Waiters, and people who open wine at home, need a pocket tool that cuts the foil, draws the cork without a hard jerk and also lifts crown caps. We want a folding waiter's corkscrew: a hand lever that bears on the bottle's rim, with a worm and a small foil knife. It will sell in supermarkets, 300,000 a year. It will be used with wet hands, rinsed and wiped, and dropped into a pocket or drawer, so nothing sharp may stand out when it is folded.

It must suit bottles with the standard 18.5 mm bore and a lip 27 to 30 mm across. Corks are 38 to 49 mm long, and a tight one takes 450 N. The last few millimetres may be drawn by hand.

We are a maker of household metal goods. We have, or regularly buy, moulding, die casting, forging, machining, press work, wire and strip forming, cold heading, heat treatment, grinding, plating, painting and hand or machine assembly.

| Need | Target or limit |
|---|---|
| Factory cost, packed | at most €1.80 |
| Folded size | at most 135 x 30 x 14 mm |
| Mass | at most 75 g |
| Cork pull without lasting damage | 450 N |
| Hand force at that pull, 15 mm from the lever's end | at most 110 N |
| Cork lift by lever | at least 40 mm |
| Hold on the rim, any lip in the range | at least 3 mm deep |
| Worm stays put for screwing in | 80 to 100° from folded |
| Knife | cutting edge at least 16 mm, opens at least 120° |
| Crown caps | standard 26 mm finish |
| Life | 5,000 bottles |
| Parts touching cork or rim | food-contact rules, EC 1935/2004 |

**Design reasoning**

**Forty millimetres of lift for 110 N**

The lever turns about a pin at the top of a strut that stands on the rim. The worm hangs from a second pin, a distance r along the lever. Lift wants a long r and hand force wants a short one.

| Layout | At the brief's limits | Verdict |
|---|---|---|
| One stroke | 40 mm in a 65° swing needs r = 37 mm. A 135 mm tool leaves the hand about 113 mm from the pin: 450 × 37 / 113 = 147 N | Too hard. A 90° swing still needs 113 N |
| Two strokes, rigid strut with two ledges | The lower ledge reaches further in than the upper, meets the neck and pushes the upper one off the rim | Fails on the first stroke |
| Two strokes, hinged strut | The neck pushes the lower section aside for the first stroke | Chosen |

I put the worm's pin 21 mm along and 3.8 mm to the side, so r = 21.34 mm. The hand works 99.5 mm from the main pin, and square to the lever it needs at most 450 × 21.34 / 99.5 = 97 N. A 60° swing lifts about 21 mm. The ledges stand 28.5 and 54.5 mm from the main pin, which adds 26 mm between strokes. Allowing for lean, I estimate 45 mm in all.

The rim returns the cork's pull less the hand's, about 355 N. I take 400 N along the strut, since it leans.

**A strut that folds one way only**

The upper section straddles the handle's head. The lower section's neck fits between the upper cheeks with 0.2 mm play on each side. In line, the neck's tail bears under a bridge of the upper section, so both stand as one strut. A small double torsion spring swings the lower section back in line when the neck lets go of it. A tongue outside the lip keeps the second ledge from sliding inward.

The stop loads the hinge. The strut's line of force passes 6.3 mm from the hinge pin, and the stop has an arm of 4.4 mm: 400 × 6.3 / 4.4 = 570 N. Together the pin carries about 700 N, or 92 MPa in its 2.2 mm tenon.

The upper section's front bridge is also the cap hook, so crown caps need no extra piece.

**A handle that carries the pull in a thin head**

The head has to pass between the fulcrum's cheeks, inside a 14 mm tool. Just behind the worm's pin, two walls 1.5 mm thick and about 9.3 mm deep carry 97 N × 72 mm, about 160 MPa in plain bending. The step out to the grip and the notch at the open back raise that locally. I estimate about 500 MPa there, still to be tested.

- **Zinc die casting:** after cheeks, their clearance, rivet heads and shank, the 14 mm limit leaves walls of about 2.7 mm. That brings the local stress only to about 280 MPa, which common casting zinc can't take.
- **Flat liners with scales:** strong enough, but several pieces where the cost aim asks for one.
- **Formed sheet channel:** one hardened pressing. Chosen.

The channel is 12.5 mm wide at the grip, 6.65 mm at the head, and 5.1 mm at the lips that guide the blade and round the main rivet. Steps are rounded, because a press can't form them sharp and they carry the pull.

**One spring for worm and knife**

A knife at the tail would need its own pivot and spring. At the head it turns on the main rivet, and one leaf serves both. The leaf's nose rides on the knife's tang, its middle presses the worm's square heel, and its tail rests on the handle's back.

The heel stands 2.8 mm from its pin at the side, 3.0 mm at the end and 4.0 mm at the corner. The leaf therefore holds the worm folded, and again about 90° away. This steadies the worm but doesn't lock it, so the worm can swing as the cork rises. Each stroke takes the heel's other corner past the leaf and back, so with opening and folding the heel's corners bend the leaf six times a bottle.

The leaf is 1.2 mm thick. As a beam on its two ends it has about 26 N/mm at the heel. I estimate 30 N at rest; the corner adds 1.2 mm, which makes about 60 N and 1,050 MPa. Tempered strip springs back from about 1,300 MPa.

**The worm has the least to spare**

The worm must be thin to enter the cork gently, yet its pull acts 2.8 mm off the wire's centre. Taken as pure bending of 2.6 mm wire, that is 450 × 2.8 / 1.73 = 730 MPa, plus 85 MPa direct, and the tight curve raises it at the inside. Soft wire would open, so it is hardened to 45 to 50 HRC. It is coiled soft, then copper-brazed into its shank, and hardened only after that, because the braze's heat would soften it again. Plating and the non-stick coat come last.

**Pieces and processes at 300,000 a year**

| Piece | Material | Process, and what it asks |
|---|---|---|
| Handle | 16MnCr5, 1.5 mm | Blanked, formed, trimmed, pierced, countersunk, case-hardened, painted; one thickness, gentle steps |
| Upper and lower fulcrum | 16MnCr5, 1.2 mm | Blanked, formed, pierced, hardened, nickel-chrome plated; holes clear of bends, no undercut |
| Worm | C45 wire | Cranked, coiled, brazed, hardened, pointed, coated; one wire size |
| Worm shank | C45 | Cold-formed, cross-drilled; brazed, hardened and nickel plated with the worm |
| Knife | 420 stainless | Blanked, hardened, form-ground, polished; flat |
| Leaf spring | Spring steel strip | Blanked and bent; bend radius five thicknesses |
| Hinge spring | 301 stainless wire, 0.4 mm | Wound; room round the pin |
| Four rivets | 304 stainless | Cold-headed, set by orbital riveting; small heads |

The cost aim settles pressings and rivets instead of forgings and screws, and one rivet pattern for both the main pivot and the hinge. A second pattern, set flush, carries the worm and stops the knife; the fulcrum's cheeks swing past it.

Every rivet has a shoulder, so setting it can't pinch the joint. The only bought pieces are two wave washers, 3.2 x 9.5 x 0.3 mm. They fill 1.05 mm gaps between head and cheeks, and their drag holds the fulcrum where it is put.

**Order of assembly**

1. Lay the leaf in the handle and grease it.
2. Press the finished worm and shank against it, and set both flush rivets.
3. Slide the knife in from the back and hold it on a slave pin.
4. Join the two fulcrum sections with their spring and the hinge rivet.
5. Slide the fulcrum over the head and push in the wave washers.
6. Drive the main rivet through, which pushes out the slave pin, and set it.

**Check against the brief**

| Target | Verdict |
|---|---|
| Cost €1.80 | Not costed; pressings, rivets, the shared rivet pattern and the shared leaf serve it. Pieces, assembly and packing must be priced before release |
| Folded size | Met: 122 x 26 x 12.5 mm, within 135 x 30 x 14 mm |
| Mass | Met: 60 g of the 75 g allowed |
| Nothing sharp outside when folded | Met: the knife's edge and, once the leaf has snapped the worm home, its point lie between the handle's walls |
| 450 N without damage | To be tested; I expect the worm's first turn to begin to yield at about 500 N. That is little to spare, so the stress must be worked out for the fluted section, and the wire thickened if it falls short |
| Hand force | Met: at most 97 N plus about 2 N of pin friction, against 110 N, with the hand lifting square to the lever |
| Lift 40 mm | To be tested; 45 mm estimated |
| Hold on rim 3 mm | **Missed** by the first ledge on a 27 mm lip: 2.3 to 2.6 mm. A 30 mm lip gives over 3 mm |
| Worm position | Met: about 90°, between 80 and 100° |
| Knife | Met: 18 mm edge for 16 mm asked, 152° for 120° |
| Crown caps | To be tested; the hook should reach 1.3 to 1.5 mm under a crimped skirt |
| Life | To be tested; the leaf's 30,000 corner passes decide it |
| Food contact | To be tested on the coated worm and plated ledges |
| Wet use and rinsing | Not shown; the blackened leaf can rust once its grease is washed out, so it needs stainless strip. The handle's paint must be tried where the blade rubs |

The first ledge's teeth are too short and may slip on narrow lips. Before release they must reach at least 3 − 2.3 = 0.7 mm further in, and be tried against the cork, which swells as it leaves the bore. Length alone may not cure it: such teeth would end less than 0.5 mm from the bore, and a cork about 24 mm across when free can swell by up to (24 − 18.5) / 2 = 2.75 mm on each side and push them back out. The teeth's shape and the strut's lean have to be worked out together, so that the cork can pass. The model still has the short teeth.

These weak spots are still open:
- An 800 N overload puts up to about 165 MPa in the hinge rivet's tenon, above the 150 MPa I aim for in rivets. Soft 304 yields in shear at only about 120 MPa, so the rivet needs cold-worked wire, good for about 260 MPa, and a tenon of 2.35 mm, with its hole opened from 2.3 to 2.45 mm.
- Pushed hard outward, the lower section leaves the hinge spring's loop no spare room and may mark it. The window in the neck must be longer.
- The worm's point can move about 1 mm sideways, which calls for a closer fit of the shank between the walls. The knife also rests half open, with its edge bare: the tang must be reshaped between its two end positions, so that the leaf drives the blade on.
- The worm's flute needs a coiler that takes fluted wire. On plain wire the worm still fits but enters the cork less easily.

design.py (build123d, millimetres) builds the pieces and their assembly, and ends with product, the parts list, where each made piece names the folder of its shop programs. Its other words: bodies: what moves as one, the first standing still; joins: how the copies of a body hold; joints: a tree, each at 0 in the pose drawn; after: joints that move first; holds_by: the pair that keeps a setting, or hand, or load; flexible: thin and springy; stops: copies that meet at the end of a range; springs: their two ends; order: each copy with the way it comes from, and how far; show: about six seconds of the product at work; stands: false if it is held, hung or bolted down; set: formed after fitting; bends: pressed aside as the other moves; yearly: how many are made in a year; spec: the ratings, loads, sizes and flows of such a product.

FILE: design.py
"""Two-step waiter's corkscrew, folded and lying on its side.

X runs from the main rivet to the tail, Y from the handle's back to its mouth, Z along the rivets.
Outlines are lists of corners: x, y, radius.
"""
from functools import cache
from math import acos, cos, degrees, pi, radians, sin

from build123d import *


CORK_PULL, RIM_PUSH = 450, 400  # newtons on a tight cork and along the leaning fulcrum, for about 100 at the hand

# Pivots
FULCRUM_TILT, FULCRUM_OPEN = 3.5, 155
HINGE_AT, HINGE_SWING = Vector(31.5, 5), 45  # on the upper fulcrum
WORM_AT, WORM_TILT = Vector(21, 3.8), -5.5
WORM_SHUT, WORM_OPEN = -5.6, 164.5  # let go, the worm snaps shut on the handle's back, with its point between the walls
RIVET_D, SNUG_D, HOLE_D = 2.8, 2.9, 3  # a rivet, the hole under its head, and the holes that turn on it
DOME_D, DOME_RIM, DOME_H = 3.5, 0.4, 1
TENON_D, TENON_HOLE_D = 2.2, 2.3  # each rivet is set against a shoulder, which fixes the width of its joint
SUNK_D, SUNK_TAIL_D = 3.9, 3.3  # one flush rivet carries the worm
STOP_AT = Vector(9.6, -1.4)  # the knife shuts on the other, which keeps its nick in reach
PLAY, END_PLAY = 0.2, 0.15  # on each side of the hinge's neck; on each side of knife and leaf, and across the worm's shank

# Worm shank, about its rivet
SHANK_D, SHANK_END = 3.5, 10.5
HEEL, HEEL_W, HEEL_L, HEEL_R = 3, 5.5, 6, 0.25  # the leaf holds the worm by the side or the end of this block
SOCKET_D, SOCKET_L = 2.65, 5  # the wire is brazed in

# Handle
HANDLE_T, KNIFE_T = 1.5, 1.8
HEAD_GAP, LIP_GAP = SHANK_D + END_PLAY, KNIFE_T + 2 * END_PLAY  # the walls guide the worm's shank and the knife
GRIP_W, HEAD_W, LIP_W = 12.5, HEAD_GAP + 2 * HANDLE_T, LIP_GAP + 2 * HANDLE_T  # over the grip, the head and the lips of the knife's slot
BACK_R, BACK_CROWN = 3, (55.5, -11.3)
BACK_FRONT, BACK_HOLLOW, BACK_HEEL = (275, 14), (200, 8.8), (34, 44)  # arcs of the back: radius, angle
STEP_X, STEP_RADII = 29, (2.5, 3.5)  # from the head out to the grip, well rounded to carry the pull
SWELL_Y, SWELL_RADII = -6, (1.5, 3)  # from the lips out to the head
DISH_R = 5  # round the main rivet each wall is dished in to the knife's tang, and seats a wave washer
TAIL_X, TAIL_R = 114.5, 4.5
FORM_X, FORM_Y = (-10, 119), 12  # the channel before it is trimmed
HANDLE_OUTLINE = [
    (31, -17, 0), (33.1, -10.7, 2),  # relief notch between back and lips, rounded to carry the pull
    (18.5, -6.2, 38), (0.5, -9.4, 9), (-6.7, -3.6, 6.5),  # lips and nose
    (-6.7, 3, 4), (-3.6, 6.3, 1), (5.1, 6.6, 0.8), (5.4, 3.4, 3), (9.3, 0.2, 4),  # room for a crown cap
    (22.3, 9.2, 0.6), (23.9, 9.3, 0.6), (25, 0, 4),  # lug for the worm, on which the fulcrum shuts
    (44.4, 0.6, 40), (56.4, -5.2, 2), (62.2, -2.6, 12), (87.8, -11.2, 15),  # finger scallops
    (95.3, -5.6, 2.5), (101, -7.4, 9), (108.3, -4.8, 10), (116, -4.1, 0), (116, -17, 0)]

# Upper fulcrum
FULCRUM_W, FULCRUM_T, BEND_R = 9.6, 1.2, 1.5
CHEEK_Z = FULCRUM_W / 2 - FULCRUM_T
BRIDGE_Y = 8.5  # underside of both bridges
UPPER_X, CHANNEL_DEPTH = (-10, 37), 13  # the channel before it is trimmed
FIRST_LEDGE = Vector(28.5, -0.7)  # stands on the rim of a wine bottle with an 18.5 mm bore
UPPER_OUTLINE = [
    (-3, 11, 0), (-3, 7.1, 1), (-8.5, 2.5, 9), (-5.5, -6.6, 7), (1.8, -10, 8), (17.8, -1.4, 22),  # cheek
    (FIRST_LEDGE.X, -3.5, 1), (FIRST_LEDGE.X, 2.3, 0.8),
    (34.4, 2.4, 2.7), (34.4, 6.8, 2), (31.3, 8.2, 0.8), (31.3, 11, 0)]  # ear
HOOK_WINDOW = [(23.4, 11, 0), (23.4, 8.2, 1), (9.3, 0.1, 4), (5.6, 3.8, 3.5), (5.5, 8.3, 1.6),
               (7.6, 8.5, 0.3), (6, 11, 0)]  # the lip is bevelled outside, to pass between skirt and glass
HOLLOW_R = 5  # the rear edge of each bridge is hollowed
HOOK_LIP, BRIDGE_END = 6.9, 30  # for the skirt of a 26 mm crown cap, and as the stop of the hinge's swing

# Lower fulcrum, about the hinge rivet
NECK_W, NECK_R = 2 * (CHEEK_Z - PLAY), 2
NECK_Y = BRIDGE_Y - HINGE_AT.Y  # the neck stops under the bridge, so that both sections stand as one strut
NECK_END = -4.4  # it clears the handle's lug at every angle of the hinge
SHOULDER_X, SHOULDER_RADII = 2.8, (1.2, 2.4)
BOOT_W, BOOT_R, BOOT_SLOPE = 11, 3.3, -9  # wide enough to shut over the worm
BOOT_X = (-9, 37)  # the channel before it is trimmed
SECOND_LEDGE = Vector(23, -7.2)
LOWER_OUTLINE = [
    (NECK_END, 6, 0), (NECK_END, 0, 1), (-1.6, -2.6, 2.6), (10.4, -3.8, 27),  # neck
    (SECOND_LEDGE.X, -10.9, 1), (SECOND_LEDGE.X, -4.5, 1.2),
    (32.3, -4.5, 1.2), (32.3, -2.6, 0.6), (36, -2.6, 0), (36, 6, 0)]  # tongue, which lies outside the bottle's lip
TONGUE_ROOT, TONGUE_TIP = (32.7, 4.4, 0.6), (36.4, 0, 5)  # seen on the web
WINDOW_L, WINDOW_W = 4.6, 2.2  # the spring's loop passes through the neck

# Worm, about its rivet
WIRE_D, COIL_R, PITCH = 2.6, 2.8, 9
COIL_X, COIL_PHASE, TIP_PHASE = 21.2, 310, 2000  # where the helix starts, along and round its axis, and where it ends
TAPER, TIP_D = 300, 0.2  # over its last degrees the wire thins to a needle point
FLUTE_R, FLUTE_DEPTH = 0.8, 0.25  # a flute along the outside eases the wire into the cork
CRANK_X, CRANK_R = 12.2, 2.6  # three bends lead the wire from the axis out to the helix
CRANK_KNEE, CRANK_LEG = Vector(17, 2.5).rotate(Axis.X, 220), 2.2

# Knife
KNIFE_OPEN = 152
SPINE = [(-0.3, -9.7, 0.8), (23.9, -12.4, 14), (28.9, -9.8, 1.5)]
EDGE_TIP, EDGE_ANGLE, EDGE_L, BEVEL = Vector(29.6, -7.2), 172, 18, 25
TEETH, TOOTH_DEPTH, TOOTH_R = 8, 0.5, 1.5  # scallops, form-ground with the bevel
NICK_AT = Vector(18, -10.7, KNIFE_T / 2)
NICK_R, NICK_W, NICK_DIP, NICK_SLOPE = 10, 2, 0.7, 32  # the crescent left by the rim of a leaning disc

# Leaf spring, about the main rivet: its nose lies on the knife's tang and its tail on the handle's back
LEAF_T, LEAF_R, LEAF_TILT = 1.2, 6, -11.5
LEAF_NOSE, LEAF_KNEE, LEAF_FOOT = -3.4, 27, 55
LEAF_BOW, BOW_PRESET, KNEE_PRESET = 12, 4, 4  # before and behind the worm, it is bent so many degrees further than it sits
LEAF_W, NOSE_W, FOOT_W = HEAD_GAP - 2 * END_PLAY, KNIFE_T, 2
LEAF_FLARE = 4.6, 8  # it widens as it leaves the dishes
EAR_L, EAR_SPAN, SEAT_L, SEAT_DROP = 2.4, LIP_W - 2 * END_PLAY, 2.8, 0.8
HEEL_LEAN = radians(WORM_TILT - LEAF_TILT)
HEEL_REACH = (HEEL_W / 2 - HEEL_R) * cos(HEEL_LEAN) + (HEEL - HEEL_R) * sin(HEEL_LEAN) + HEEL_R
TANG_R = WORM_AT.rotate(Axis.Z, -LEAF_TILT).Y - HEEL_REACH - LEAF_T  # the leaf runs over the tang and under the worm's heel
TANG_FLAT, TANG_RELIEF, TANG_RISE, TANG_CORNER = 2.5, 0.5, 0.1, 0.9  # each flat of the tang leans, and meets the leaf at one corner

# Wave washer: squeezed between dish and cheek, it gives the fulcrum its drag
WAVE_BORE, WAVE_D, WAVE_T, WAVE_FREE = 3.2, 9.5, 0.3, 1.4
WAVE_GAP = CHEEK_Z - LIP_W / 2

# Hinge spring, a double torsion spring
SPRING_D, SPRING_R, SPRING_PITCH = 0.4, 1.85, 0.42
LOOP_R, LOOP_L, LOOP_LEAN = 0.7, 3.8, 7  # the loop leans on the edge of the upper fulcrum's bridge
SPRING_LEG, SPRING_WRAP = 4, 996  # the legs press the lower fulcrum's neck up to that bridge
SPRING_PRESET = 20  # degrees that the coils are wound up as they sit
SPRING_TIP = Vector(SPRING_R, SPRING_LEG, LOOP_R + SPRING_PITCH * SPRING_WRAP / 360).rotate(Axis.Z, SPRING_WRAP)


def outline(corners):
    """The face inside a list of corners."""
    with BuildSketch(mode=Mode.PRIVATE) as sketch:
        with BuildLine():
            FilletPolyline([c[:2] for c in corners], radius=[c[2] for c in corners], close=True)
        make_face()
    return sketch.sketch


def both_sides(corners, middle):
    """The corners of one half, and back along the other half."""
    return corners + [(x, 2 * middle - y, r) for x, y, r in reversed(corners)]


def joggle(start, rise, radii, inset):
    """Two arcs that step a sheet out by rise, drawn inset below its outer face."""
    angle = degrees(acos(1 - rise / sum(radii)))
    with BuildLine(mode=Mode.PRIVATE) as line:
        hollow = JernArc((start[0], start[1] - inset), (1, 0), radii[0] + inset, angle)
        JernArc(hollow @ 1, hollow % 1, radii[1] - inset, -angle)
    return line.wire()


@cache
def handle_form(inset):
    """The untrimmed handle as a full body: its outside at inset 0, its inside at one thickness."""
    lip, head, grip = (w / 2 - inset for w in (LIP_W, HEAD_W, GRIP_W))
    with BuildPart() as form:
        with BuildSketch():
            with BuildLine():
                crown = Vector(BACK_CROWN) + (0, inset)
                front = JernArc(crown, (-1, 0), BACK_FRONT[0] + inset, BACK_FRONT[1])
                hollow = JernArc(crown, (1, 0), BACK_HOLLOW[0] + inset, -BACK_HOLLOW[1])
                heel = JernArc(hollow @ 1, hollow % 1, BACK_HEEL[0] - inset, BACK_HEEL[1])
                tail = PolarLine(heel @ 1, FORM_Y, direction=heel % 1)
                Polyline(tail @ 1, ((tail @ 1).X, FORM_Y), ((front @ 1).X, FORM_Y), front @ 1)
            make_face()
        extrude(amount=GRIP_W, both=True)
        with BuildSketch(Plane.XZ):
            with BuildLine():
                step = joggle((STEP_X, LIP_W / 2), grip - lip, STEP_RADII, inset)
                add(step)
                Polyline(step @ 1, (FORM_X[1], grip), (FORM_X[1], -grip), (FORM_X[0], -grip), (FORM_X[0], lip), step @ 0)
            make_face()
        extrude(amount=2 * FORM_Y, both=True, mode=Mode.INTERSECT)
        back_edges = form.edges().filter_by(lambda e: all(v.Z > lip / 2 and v.Y < FORM_Y / 2 for v in e.vertices()))
        fillet(back_edges, BACK_R - inset)
        split(bisect_by=Plane.XY)
        with BuildPart():
            with BuildSketch(Plane.YZ.offset(FORM_X[0])):
                with BuildLine():
                    swell = joggle((SWELL_Y, LIP_W / 2), head - lip, SWELL_RADII, inset)
                    add(swell)
                    Polyline(swell @ 1, (FORM_Y, head), (FORM_Y, 0), (SWELL_Y, 0), swell @ 0)
                make_face()
            extrude(amount=BACK_CROWN[0])
            with BuildSketch(Plane.XZ) as dish:
                with BuildLine():
                    rim = joggle((DISH_R, LIP_W / 2), head - lip, SWELL_RADII, inset)
                    add(rim)
                    Polyline(rim @ 1, (0, GRIP_W), (0, 0), (DISH_R, 0), rim @ 0)
                make_face()
            revolve(revolution_arc=180, mode=Mode.SUBTRACT)
            for side in (0, 180):
                extrude(Rot(Z=side) * dish.sketch, FORM_Y, dir=(0, -1, 0), mode=Mode.SUBTRACT)
        mirror(about=Plane.XY)
    return form.part


def make_handle():
    with BuildPart() as handle:
        add(handle_form(0))
        add(handle_form(HANDLE_T), mode=Mode.SUBTRACT)
        with BuildSketch():
            add(outline(HANDLE_OUTLINE))
            with Locations(Rot(Z=LEAF_TILT) * Pos(LEAF_NOSE + EAR_L, TANG_R - SEAT_DROP)):  # seats of the leaf's ears
                RectangleRounded(SEAT_L, FORM_Y, 0.5, align=(Align.MAX, Align.MIN), mode=Mode.SUBTRACT)
        extrude(amount=GRIP_W, both=True, mode=Mode.INTERSECT)
        with BuildSketch(Plane.XZ):
            with Locations((TAIL_X, 0)):
                RectangleRounded(2 * TAIL_X, GRIP_W + 1, TAIL_R, align=(Align.MAX, Align.CENTER))
        extrude(amount=2 * FORM_Y, both=True, mode=Mode.INTERSECT)
        Hole(HOLE_D / 2)
        for side, hole, sunk in ((1, SNUG_D, SUNK_D), (-1, TENON_HOLE_D, SUNK_TAIL_D)):
            with Locations([Plane(at, z_dir=(0, 0, side)).offset(HEAD_W / 2) for at in (WORM_AT, STOP_AT)]):
                CounterSinkHole(hole / 2, sunk / 2, depth=HEAD_W / 2, counter_sink_angle=90)
    return handle.part


def channel(x, top, half, radius):
    """A full section of the fulcrum, across X."""
    return Plane.YZ.offset(x) * outline(both_sides([(-CHANNEL_DEPTH, -half, 0), (top, -half, radius)], 0))


def upper_form(inset):
    """The untrimmed upper fulcrum as a full body: its outside at inset 0, its inside at one thickness."""
    out = FULCRUM_T - inset
    with BuildPart() as form:
        extrude(channel(UPPER_X[0], BRIDGE_Y + out, CHEEK_Z + out, BEND_R + out), UPPER_X[1] - UPPER_X[0], dir=(1, 0, 0))
    return form.part


def make_upper_fulcrum():
    with BuildPart() as upper:
        add(upper_form(0))
        add(upper_form(FULCRUM_T), mode=Mode.SUBTRACT)
        with BuildSketch():
            add(outline(UPPER_OUTLINE + HOOK_WINDOW))
        extrude(amount=FULCRUM_W, both=True, mode=Mode.INTERSECT)
        with BuildSketch(Plane.XZ):
            with Locations([(x + HOLLOW_R, 0) for x in (HOOK_LIP, BRIDGE_END)]):
                Circle(HOLLOW_R)
            Rectangle(2 * UPPER_X[1], NECK_W, mode=Mode.INTERSECT)
        extrude(amount=-CHANNEL_DEPTH, mode=Mode.SUBTRACT)
        with Locations((0, 0, FULCRUM_W / 2), HINGE_AT + (0, 0, FULCRUM_W / 2)):
            CounterBoreHole(TENON_HOLE_D / 2, SNUG_D / 2, FULCRUM_W / 2)
    return upper.part


@cache
def lower_form(inset):
    """The untrimmed lower fulcrum as a full body: its outside at inset 0, its inside at one thickness."""
    top, half = NECK_Y - inset, NECK_W / 2 - inset
    neck = [channel(x, top, half, r - inset) for x, r in ((BOOT_X[0], NECK_R), (0, NECK_R), (SHOULDER_X, BOOT_R))]
    step = joggle((SHOULDER_X, NECK_W / 2), (BOOT_W - NECK_W) / 2, SHOULDER_RADII, inset)
    shoulder = [[channel(p.X, top, p.Y, BOOT_R - inset) for p in arc.positions([k / 4 for k in range(5)])] for arc in step.edges()]
    boot = shoulder[-1][-1]
    with BuildPart() as form:
        loft(neck, ruled=True)
        for sections in shoulder:
            loft(sections)
        loft([boot, Pos(Vector(BOOT_X[1] - SHOULDER_X, 0).rotate(Axis.Z, BOOT_SLOPE)) * boot])
    return form.part


def make_lower_fulcrum():
    with BuildPart() as lower:
        add(lower_form(0))
        add(lower_form(FULCRUM_T), mode=Mode.SUBTRACT)
        with BuildSketch():
            add(outline(LOWER_OUTLINE))
        extrude(amount=FULCRUM_W, both=True, mode=Mode.INTERSECT)
        with BuildSketch(Plane.XZ):
            add(outline([TONGUE_TIP] + both_sides([TONGUE_ROOT, (TONGUE_ROOT[0], FULCRUM_W, 0), (BOOT_X[0], FULCRUM_W, 0)], 0)))
            RectangleRounded(WINDOW_L, WINDOW_W, FULCRUM_T / 2, mode=Mode.SUBTRACT)
        extrude(amount=CHANNEL_DEPTH, both=True, mode=Mode.INTERSECT)
        Hole(HOLE_D / 2)
    return lower.part


def across_wire(phase):
    """The plane square to the worm's wire at this angle round its axis, with X outward."""
    centre = (COIL_X + PITCH * (phase - COIL_PHASE) / 360, COIL_R)
    return Plane(Rot(X=phase) * Plane(centre, x_dir=(0, 1, 0), z_dir=(PITCH / (2 * pi), 0, COIL_R)).location)


def wire_radius(phase):
    """Half the wire's thickness at this angle round the worm's axis."""
    return (WIRE_D - (WIRE_D - TIP_D) * max(1 - (TIP_PHASE - phase) / TAPER, 0) ** 3) / 2


def make_worm():
    meet, step = across_wire(COIL_PHASE), 13  # degrees between the sections of the helix
    with BuildPart() as worm:
        with BuildLine():
            FilletPolyline(meet.origin, meet.offset(-CRANK_LEG).origin, CRANK_KNEE, (CRANK_X, 0), (SHANK_END - SOCKET_L, 0), radius=CRANK_R)
        with BuildSketch(meet):
            Circle(WIRE_D / 2)
        sweep()
        for start in range(COIL_PHASE, TIP_PHASE, 10 * step):
            phases = [start + k * step for k in range(11)]
            for phase in phases:
                with BuildSketch(across_wire(phase)):
                    Circle(wire_radius(phase))
                    if wire_radius(phases[-1]) > WIRE_D / 2 - FLUTE_DEPTH:  # the flute runs out in the point
                        with Locations((WIRE_D / 2 + FLUTE_R - FLUTE_DEPTH, 0)):
                            Circle(FLUTE_R, mode=Mode.SUBTRACT)
            loft()
    return worm.part


def make_worm_shank():
    with BuildPart() as shank:
        with BuildSketch(Plane.YZ.offset(-HEEL)):
            Rectangle(HEEL_W, SHANK_D)
        extrude(amount=HEEL_L)
        fillet(shank.edges().filter_by(Axis.Z).group_by(Axis.X)[0], HEEL_R)
        with BuildSketch(Plane.YZ.offset(SHANK_END)):
            Circle(SHANK_D / 2)
        extrude(amount=HEEL_L - HEEL - SHANK_END)
        with BuildSketch(Plane.YZ.offset(SHANK_END)):
            Circle(SOCKET_D / 2)
        extrude(amount=-SOCKET_L, mode=Mode.SUBTRACT)
        Hole(SNUG_D / 2)
    return shank.part


def on_edge(along, inward=0):
    """A point measured from the knife's tip along its edge, and from there into the blade."""
    return tuple(EDGE_TIP + Vector(along, inward).rotate(Axis.Z, EDGE_ANGLE))[:2]


def on_tang(along, opened, out=0):
    """A point of the tang that lies under the leaf when the knife is opened so far."""
    return tuple(Vector(along, TANG_R + out).rotate(Axis.Z, LEAF_TILT + opened))[:2]


def knife_outline():
    choil, kick_y = on_edge(EDGE_L + TANG_CORNER), STOP_AT.Y - RIVET_D / 2
    kick = [choil, (choil[0], kick_y), (STOP_AT.X - RIVET_D / 2, kick_y)]
    shut_flat = [on_tang(TANG_FLAT, 0, -TANG_RELIEF), on_tang(-TANG_FLAT, 0, TANG_RISE)]
    open_flat = [on_tang(TANG_FLAT, KNIFE_OPEN, TANG_RISE), on_tang(LEAF_NOSE, KNIFE_OPEN, -TANG_CORNER)]
    back_square = on_tang(LEAF_NOSE, KNIFE_OPEN, LEAF_T)  # the open knife stops on the leaf's end
    return [*SPINE, (*on_edge(0), 0), *[(*p, TANG_CORNER) for p in (*kick, *shut_flat, *open_flat, back_square)]]


def knife_edge():
    """The scalloped edge, from the tip to the choil."""
    with BuildLine(mode=Mode.PRIVATE) as edge:
        zigzag = [on_edge(k * EDGE_L / TEETH / 2, k % 2 * TOOTH_DEPTH) for k in range(-1, 2 * TEETH)]
        FilletPolyline(*zigzag, on_edge(EDGE_L, TOOTH_DEPTH), radius=[0, TOOTH_R] * TEETH)
    return edge.wire()


def make_knife():
    edge, slope = knife_edge(), Vector(0, 1).rotate(Axis.X, -BEVEL).rotate(Axis.Z, EDGE_ANGLE)
    with BuildPart() as knife:
        with BuildSketch():
            add(outline(knife_outline()))
        extrude(amount=KNIFE_T / 2, both=True)
        Hole(HOLE_D / 2)
        with BuildSketch(Plane.XY.offset(KNIFE_T / 2)):  # bevel on the underside
            with BuildLine():
                add(edge)
                Polyline(edge @ 1, on_edge(EDGE_L, -EDGE_L), on_edge(-1, -EDGE_L), edge @ 0)
            make_face()
        extrude(amount=EDGE_L, dir=slope, mode=Mode.SUBTRACT)
        with Locations(Pos(NICK_AT) * Rot(X=NICK_SLOPE - 90) * Pos(0, NICK_DIP - NICK_R)):  # nail nick
            Cylinder(NICK_R, NICK_W, align=(Align.CENTER, Align.CENTER, Align.MIN), mode=Mode.SUBTRACT)
    return knife.part


def leaf_line():
    """Corners of the leaf's underside: nose, knee, and the foot that stands on the handle's back."""
    foot = Vector(LEAF_FOOT, BACK_CROWN[1] + HANDLE_T).rotate(Axis.Z, -LEAF_TILT)
    return [Vector(LEAF_NOSE, TANG_R), Vector(LEAF_KNEE, TANG_R), foot]


def leaf_outline(end):
    widths = [(LEAF_NOSE, EAR_SPAN), (LEAF_NOSE + EAR_L, EAR_SPAN), (LEAF_NOSE + EAR_L, NOSE_W),
              (LEAF_FLARE[0], NOSE_W), (LEAF_FLARE[1], LEAF_W), (LEAF_KNEE, LEAF_W), (end, FOOT_W)]
    return both_sides([(x, w / 2, END_PLAY) for x, w in widths], 0)


def make_leaf_spring():
    nose, _, foot = leaf_line()
    with BuildPart() as leaf:
        with BuildLine():
            FilletPolyline(leaf_line(), radius=LEAF_R)
        with BuildSketch(Plane(nose, x_dir=(0, 1, 0), z_dir=(1, 0, 0))):
            Rectangle(LEAF_T, LIP_W, align=(Align.MIN, Align.CENTER))
        sweep()
        with BuildSketch(Plane.XZ):
            add(outline(leaf_outline(foot.X)))
        extrude(amount=FORM_Y, both=True, mode=Mode.INTERSECT)
    return leaf.part

def make_hinge_spring():
    with BuildPart() as spring:
        with BuildLine():
            loop = TangentArc((SPRING_R, -LOOP_L - LOOP_R, 0), (SPRING_R, -LOOP_L, LOOP_R), tangent=(0, 0, 1))
            coil = Helix(SPRING_PITCH, SPRING_PITCH * SPRING_WRAP / 360, SPRING_R, center=(0, 0, LOOP_R))
            Line(loop @ 1, coil @ 0)
            Line(coil @ 1, SPRING_TIP)
        with BuildSketch(Plane(loop @ 0)):
            Circle(SPRING_D / 2)
        sweep()
        mirror(about=Plane.XY)
    return spring.part

def dome(side):
    """The arc of a rivet's head on the upper (1) or lower (-1) cheek, from its crown to its rim."""
    crown, rim = (side * (FULCRUM_W / 2 + h) for h in (DOME_H, DOME_RIM))
    return Edge.make_tangent_arc((0, crown), (1, 0), (DOME_D / 2, rim))


def rivet_shank(outside, inside):
    """Corners of a rivet's shank between two walls, from under its head over the shoulder to its tenon."""
    return [(RIVET_D / 2, outside), (RIVET_D / 2, -inside), (TENON_D / 2, -inside)]


def make_main_rivet():
    grip = FULCRUM_W / 2
    with BuildPart() as rivet:
        with BuildSketch(Plane.XZ):
            with BuildLine():
                head, tail = dome(1), dome(-1)
                add([head, tail])
                Polyline(head @ 1, (DOME_D / 2, grip), *rivet_shank(grip, CHEEK_Z), (TENON_D / 2, -grip), (DOME_D / 2, -grip), tail @ 1)
                Line(tail @ 0, head @ 0)
            make_face()
        revolve()
    return rivet.part


def make_hinge_rivet():
    return make_main_rivet()


def sunk_head():
    """Corners of the flush rivet, from the middle of its head to its tenon."""
    return [(0, HEAD_W / 2), (SUNK_D / 2, HEAD_W / 2), *rivet_shank((HEAD_W - SUNK_D + RIVET_D) / 2, HEAD_GAP / 2)]


def make_flush_rivet():
    tail = [(TENON_D / 2, (SUNK_TAIL_D - TENON_D - HEAD_W) / 2), (SUNK_TAIL_D / 2, -HEAD_W / 2), (0, -HEAD_W / 2)]
    with BuildPart() as rivet:
        with BuildSketch(Plane.XZ):
            Polygon(*sunk_head(), *tail, align=None)
        revolve()
    return rivet.part


def make_wave_washer():
    with BuildPart() as washer:
        Cylinder(WAVE_D / 2, WAVE_GAP, align=(Align.CENTER, Align.CENTER, Align.MIN))
        Hole(WAVE_BORE / 2)
    return washer.part


MIDDLE = Location((0, 0, GRIP_W / 2))
FULCRUM = MIDDLE * Rot(Z=FULCRUM_TILT)
HINGE = FULCRUM * Pos(HINGE_AT)
WORM = MIDDLE * Pos(WORM_AT) * Rot(Z=WORM_TILT)
SPRING = HINGE * Rot(Z=180 - LOOP_LEAN)
SIDES = Rot(), Rot(X=180)

if __name__ == "__main__":
    assembly = Compound(children=[
        MIDDLE * make_handle(),  # Handle-1
        FULCRUM * make_upper_fulcrum(),  # Upper fulcrum-1
        HINGE * make_lower_fulcrum(),  # Lower fulcrum-1
        WORM * make_worm(),  # Worm-1
        WORM * make_worm_shank(),  # Worm shank-1
        MIDDLE * make_knife(),  # Knife-1
        MIDDLE * Rot(Z=LEAF_TILT) * make_leaf_spring(),  # Leaf spring-1
        SPRING * make_hinge_spring(),  # Hinge spring-1
        MIDDLE * make_main_rivet(),  # Main rivet-1
        HINGE * make_hinge_rivet(),  # Hinge rivet-1
        *[MIDDLE * Pos(at) * make_flush_rivet() for at in (WORM_AT, STOP_AT)],  # Flush rivet
        *[MIDDLE * side * Pos(Z=LIP_W / 2) * make_wave_washer() for side in SIDES],  # Wave washer
    ])

product = {
    "name": "Two-step waiter's corkscrew",
    "yearly": 300000,
    "pieces": {  # the pressings are of spheroidised strip
        "Handle": {"folder": "handle", "material": "case-hardening steel 16MnCr5", "finish": "#be1220 paint"},
        "Upper fulcrum": {"folder": "upper_fulcrum", "material": "case-hardening steel 16MnCr5", "finish": "chrome"},
        "Lower fulcrum": {"folder": "lower_fulcrum", "material": "case-hardening steel 16MnCr5", "finish": "chrome"},
        "Worm": {"folder": "worm", "material": "steel C45", "finish": "black paint"},  # a food-safe non-stick coat
        "Worm shank": {"folder": "worm_shank", "material": "steel C45", "finish": "nickel"},
        "Knife": {"folder": "knife", "material": "stainless steel 420", "finish": "stainless steel"},
        "Leaf spring": {"folder": "leaf_spring", "material": "spring steel", "finish": "blackened steel", "flexible": True},
        "Hinge spring": {"folder": "hinge_spring", "material": "stainless spring steel 301", "finish": "stainless steel", "flexible": True},
        "Main rivet": {"folder": "main_rivet", "material": "stainless steel 304", "finish": "stainless steel", "set": True},
        "Hinge rivet": {"folder": "hinge_rivet", "material": "stainless steel 304", "finish": "stainless steel", "set": True},
        "Flush rivet": {"folder": "flush_rivet", "material": "stainless steel 304", "finish": "stainless steel", "set": True},
        "Wave washer": {"bought": f"wave washer {WAVE_BORE} x {WAVE_D} x {WAVE_T}, one wave, {WAVE_FREE} high when free",
                        "material": "stainless spring steel 301", "finish": "stainless steel"}},
    "bodies": {"handle": ["Handle-1"], "upper": ["Upper fulcrum-1", "Main rivet-1", "Hinge rivet-1", "Hinge spring-1"],
               "lower": ["Lower fulcrum-1"], "worm": ["Worm shank-1", "Worm-1"], "knife": ["Knife-1"]},
    "joins": [["Main rivet-1", "Upper fulcrum-1", "stake"], ["Hinge rivet-1", "Upper fulcrum-1", "stake"],
              ["Flush rivet-1", "Handle-1", "stake"], ["Flush rivet-2", "Handle-1", "stake"],  # each tenon also swells into its hole
              ["Worm-1", "Worm shank-1", "braze"]],  # copper-brazed in the furnace, before hardening
    "joints": [
        {"name": "fulcrum", "type": "hinge", "on": "handle", "moves": "upper", "at": MIDDLE.position, "axis": [0, 0, 1],
         "range": [0, FULCRUM_OPEN], "holds_by": ["Wave washer-1", "Upper fulcrum-1"]},
        {"name": "hinge", "type": "hinge", "on": "upper", "moves": "lower", "at": HINGE.position, "axis": [0, 0, 1],
         "range": [0, HINGE_SWING]},
        {"name": "worm", "type": "hinge", "on": "handle", "moves": "worm", "at": WORM.position, "axis": [0, 0, 1],
         "range": [WORM_SHUT, WORM_OPEN], "after": {"fulcrum": FULCRUM_OPEN}, "holds_by": ["Leaf spring-1", "Worm shank-1"]},
        {"name": "knife", "type": "hinge", "on": "handle", "moves": "knife", "at": MIDDLE.position, "axis": [0, 0, -1],
         "range": [0, KNIFE_OPEN], "holds_by": ["Leaf spring-1", "Knife-1"]}],
    "stops": [
        {"joint": "fulcrum", "at": 0, "between": ["Upper fulcrum-1", "Handle-1"]},
        {"joint": "fulcrum", "at": FULCRUM_OPEN, "between": ["Upper fulcrum-1", "Knife-1"]},  # on the heel of the shut knife
        {"joint": "hinge", "at": 0, "between": ["Lower fulcrum-1", "Upper fulcrum-1"]},
        {"joint": "hinge", "at": HINGE_SWING, "between": ["Lower fulcrum-1", "Upper fulcrum-1"]},
        {"joint": "worm", "at": WORM_SHUT, "between": ["Worm-1", "Handle-1"]},
        {"joint": "worm", "at": WORM_OPEN, "between": ["Worm-1", "Upper fulcrum-1"]},
        {"joint": "knife", "at": 0, "between": ["Knife-1", "Flush rivet-2"]},
        {"joint": "knife", "at": KNIFE_OPEN, "between": ["Knife-1", "Leaf spring-1"]}],
    "bends": [["Leaf spring-1", "Worm shank-1"], ["Leaf spring-1", "Knife-1"]],
    "springs": [{"copy": "Hinge spring-1", "from": ["upper", (SPRING * Pos(SPRING_R, -LOOP_L - LOOP_R)).position],
                 "to": ["lower", (SPRING * Pos(SPRING_TIP)).position]}],
    "order": [  # a jig holds the springs loaded, and the main rivet drives out a slave pin that has held the knife
        {"put": ["Handle-1"]},
        {"put": ["Leaf spring-1"], "from": Vector(0, 1).rotate(Axis.Z, LEAF_TILT), "travel": 25},
        {"group": "worm", "steps": [
            {"put": ["Worm shank-1"]},
            {"put": ["Worm-1"], "from": WORM.x_axis.direction, "travel": 10}]},
        {"put": ["@worm"], "from": [0, 1, 0], "travel": 25},
        {"put": ["Flush rivet-1", "Flush rivet-2"], "from": [0, 0, 1], "travel": 15},
        {"put": ["Knife-1"], "from": [0, -1, 0], "travel": 25},
        {"group": "fulcrum", "steps": [
            {"put": ["Upper fulcrum-1"]},
            {"put": ["Lower fulcrum-1"], "from": [0, -1, 0], "travel": 25},
            {"put": ["Hinge spring-1"], "from": [0, -1, 0], "travel": 25},
            {"put": ["Hinge rivet-1"], "from": [0, 0, 1], "travel": 15}]},
        {"put": ["@fulcrum"], "from": [0, 1, 0], "travel": 25},
        {"put": ["Wave washer-1", "Wave washer-2"], "from": [0, -1, 0], "travel": 20},
        {"put": ["Main rivet-1"], "from": [0, 0, 1], "travel": 15}],
    "stands": False,
    "spec": {"size": [122, 26, 12.5], "grams": 60, "loads": [  # they act with the tool open, and are given folded
        {"on": "Worm-1", "newtons": CORK_PULL, "way": WORM.x_axis.direction, "at": (WORM * Pos(COIL_X + 2.5 * PITCH, 0)).position},
        {"on": "Upper fulcrum-1", "newtons": RIM_PUSH, "way": -HINGE.x_axis.direction, "at": (FULCRUM * Pos(FIRST_LEDGE)).position},
        {"on": "Lower fulcrum-1", "newtons": RIM_PUSH, "way": -HINGE.x_axis.direction, "at": (HINGE * Pos(SECOND_LEDGE)).position}]},
    "show": [
        {"move": {"worm": WORM_SHUT, "knife": KNIFE_OPEN}, "seconds": 0.7},
        {"move": {"knife": 0}, "seconds": 0.5},
        {"move": {"fulcrum": 135}, "seconds": 0.7},
        {"move": {"worm": 90 + LEAF_TILT - WORM_TILT}, "seconds": 0.6},
        {"move": {"fulcrum": 65, "worm": 90, "hinge": 31}, "seconds": 0.6},  # first ledge on the rim
        {"move": {"fulcrum": 130, "worm": 146, "hinge": 24}, "seconds": 1.1},
        {"move": {"fulcrum": 60, "worm": 73, "hinge": 0}, "seconds": 0.8},  # second ledge on the rim
        {"move": {"fulcrum": 128, "worm": 140}, "seconds": 1.1}],
}
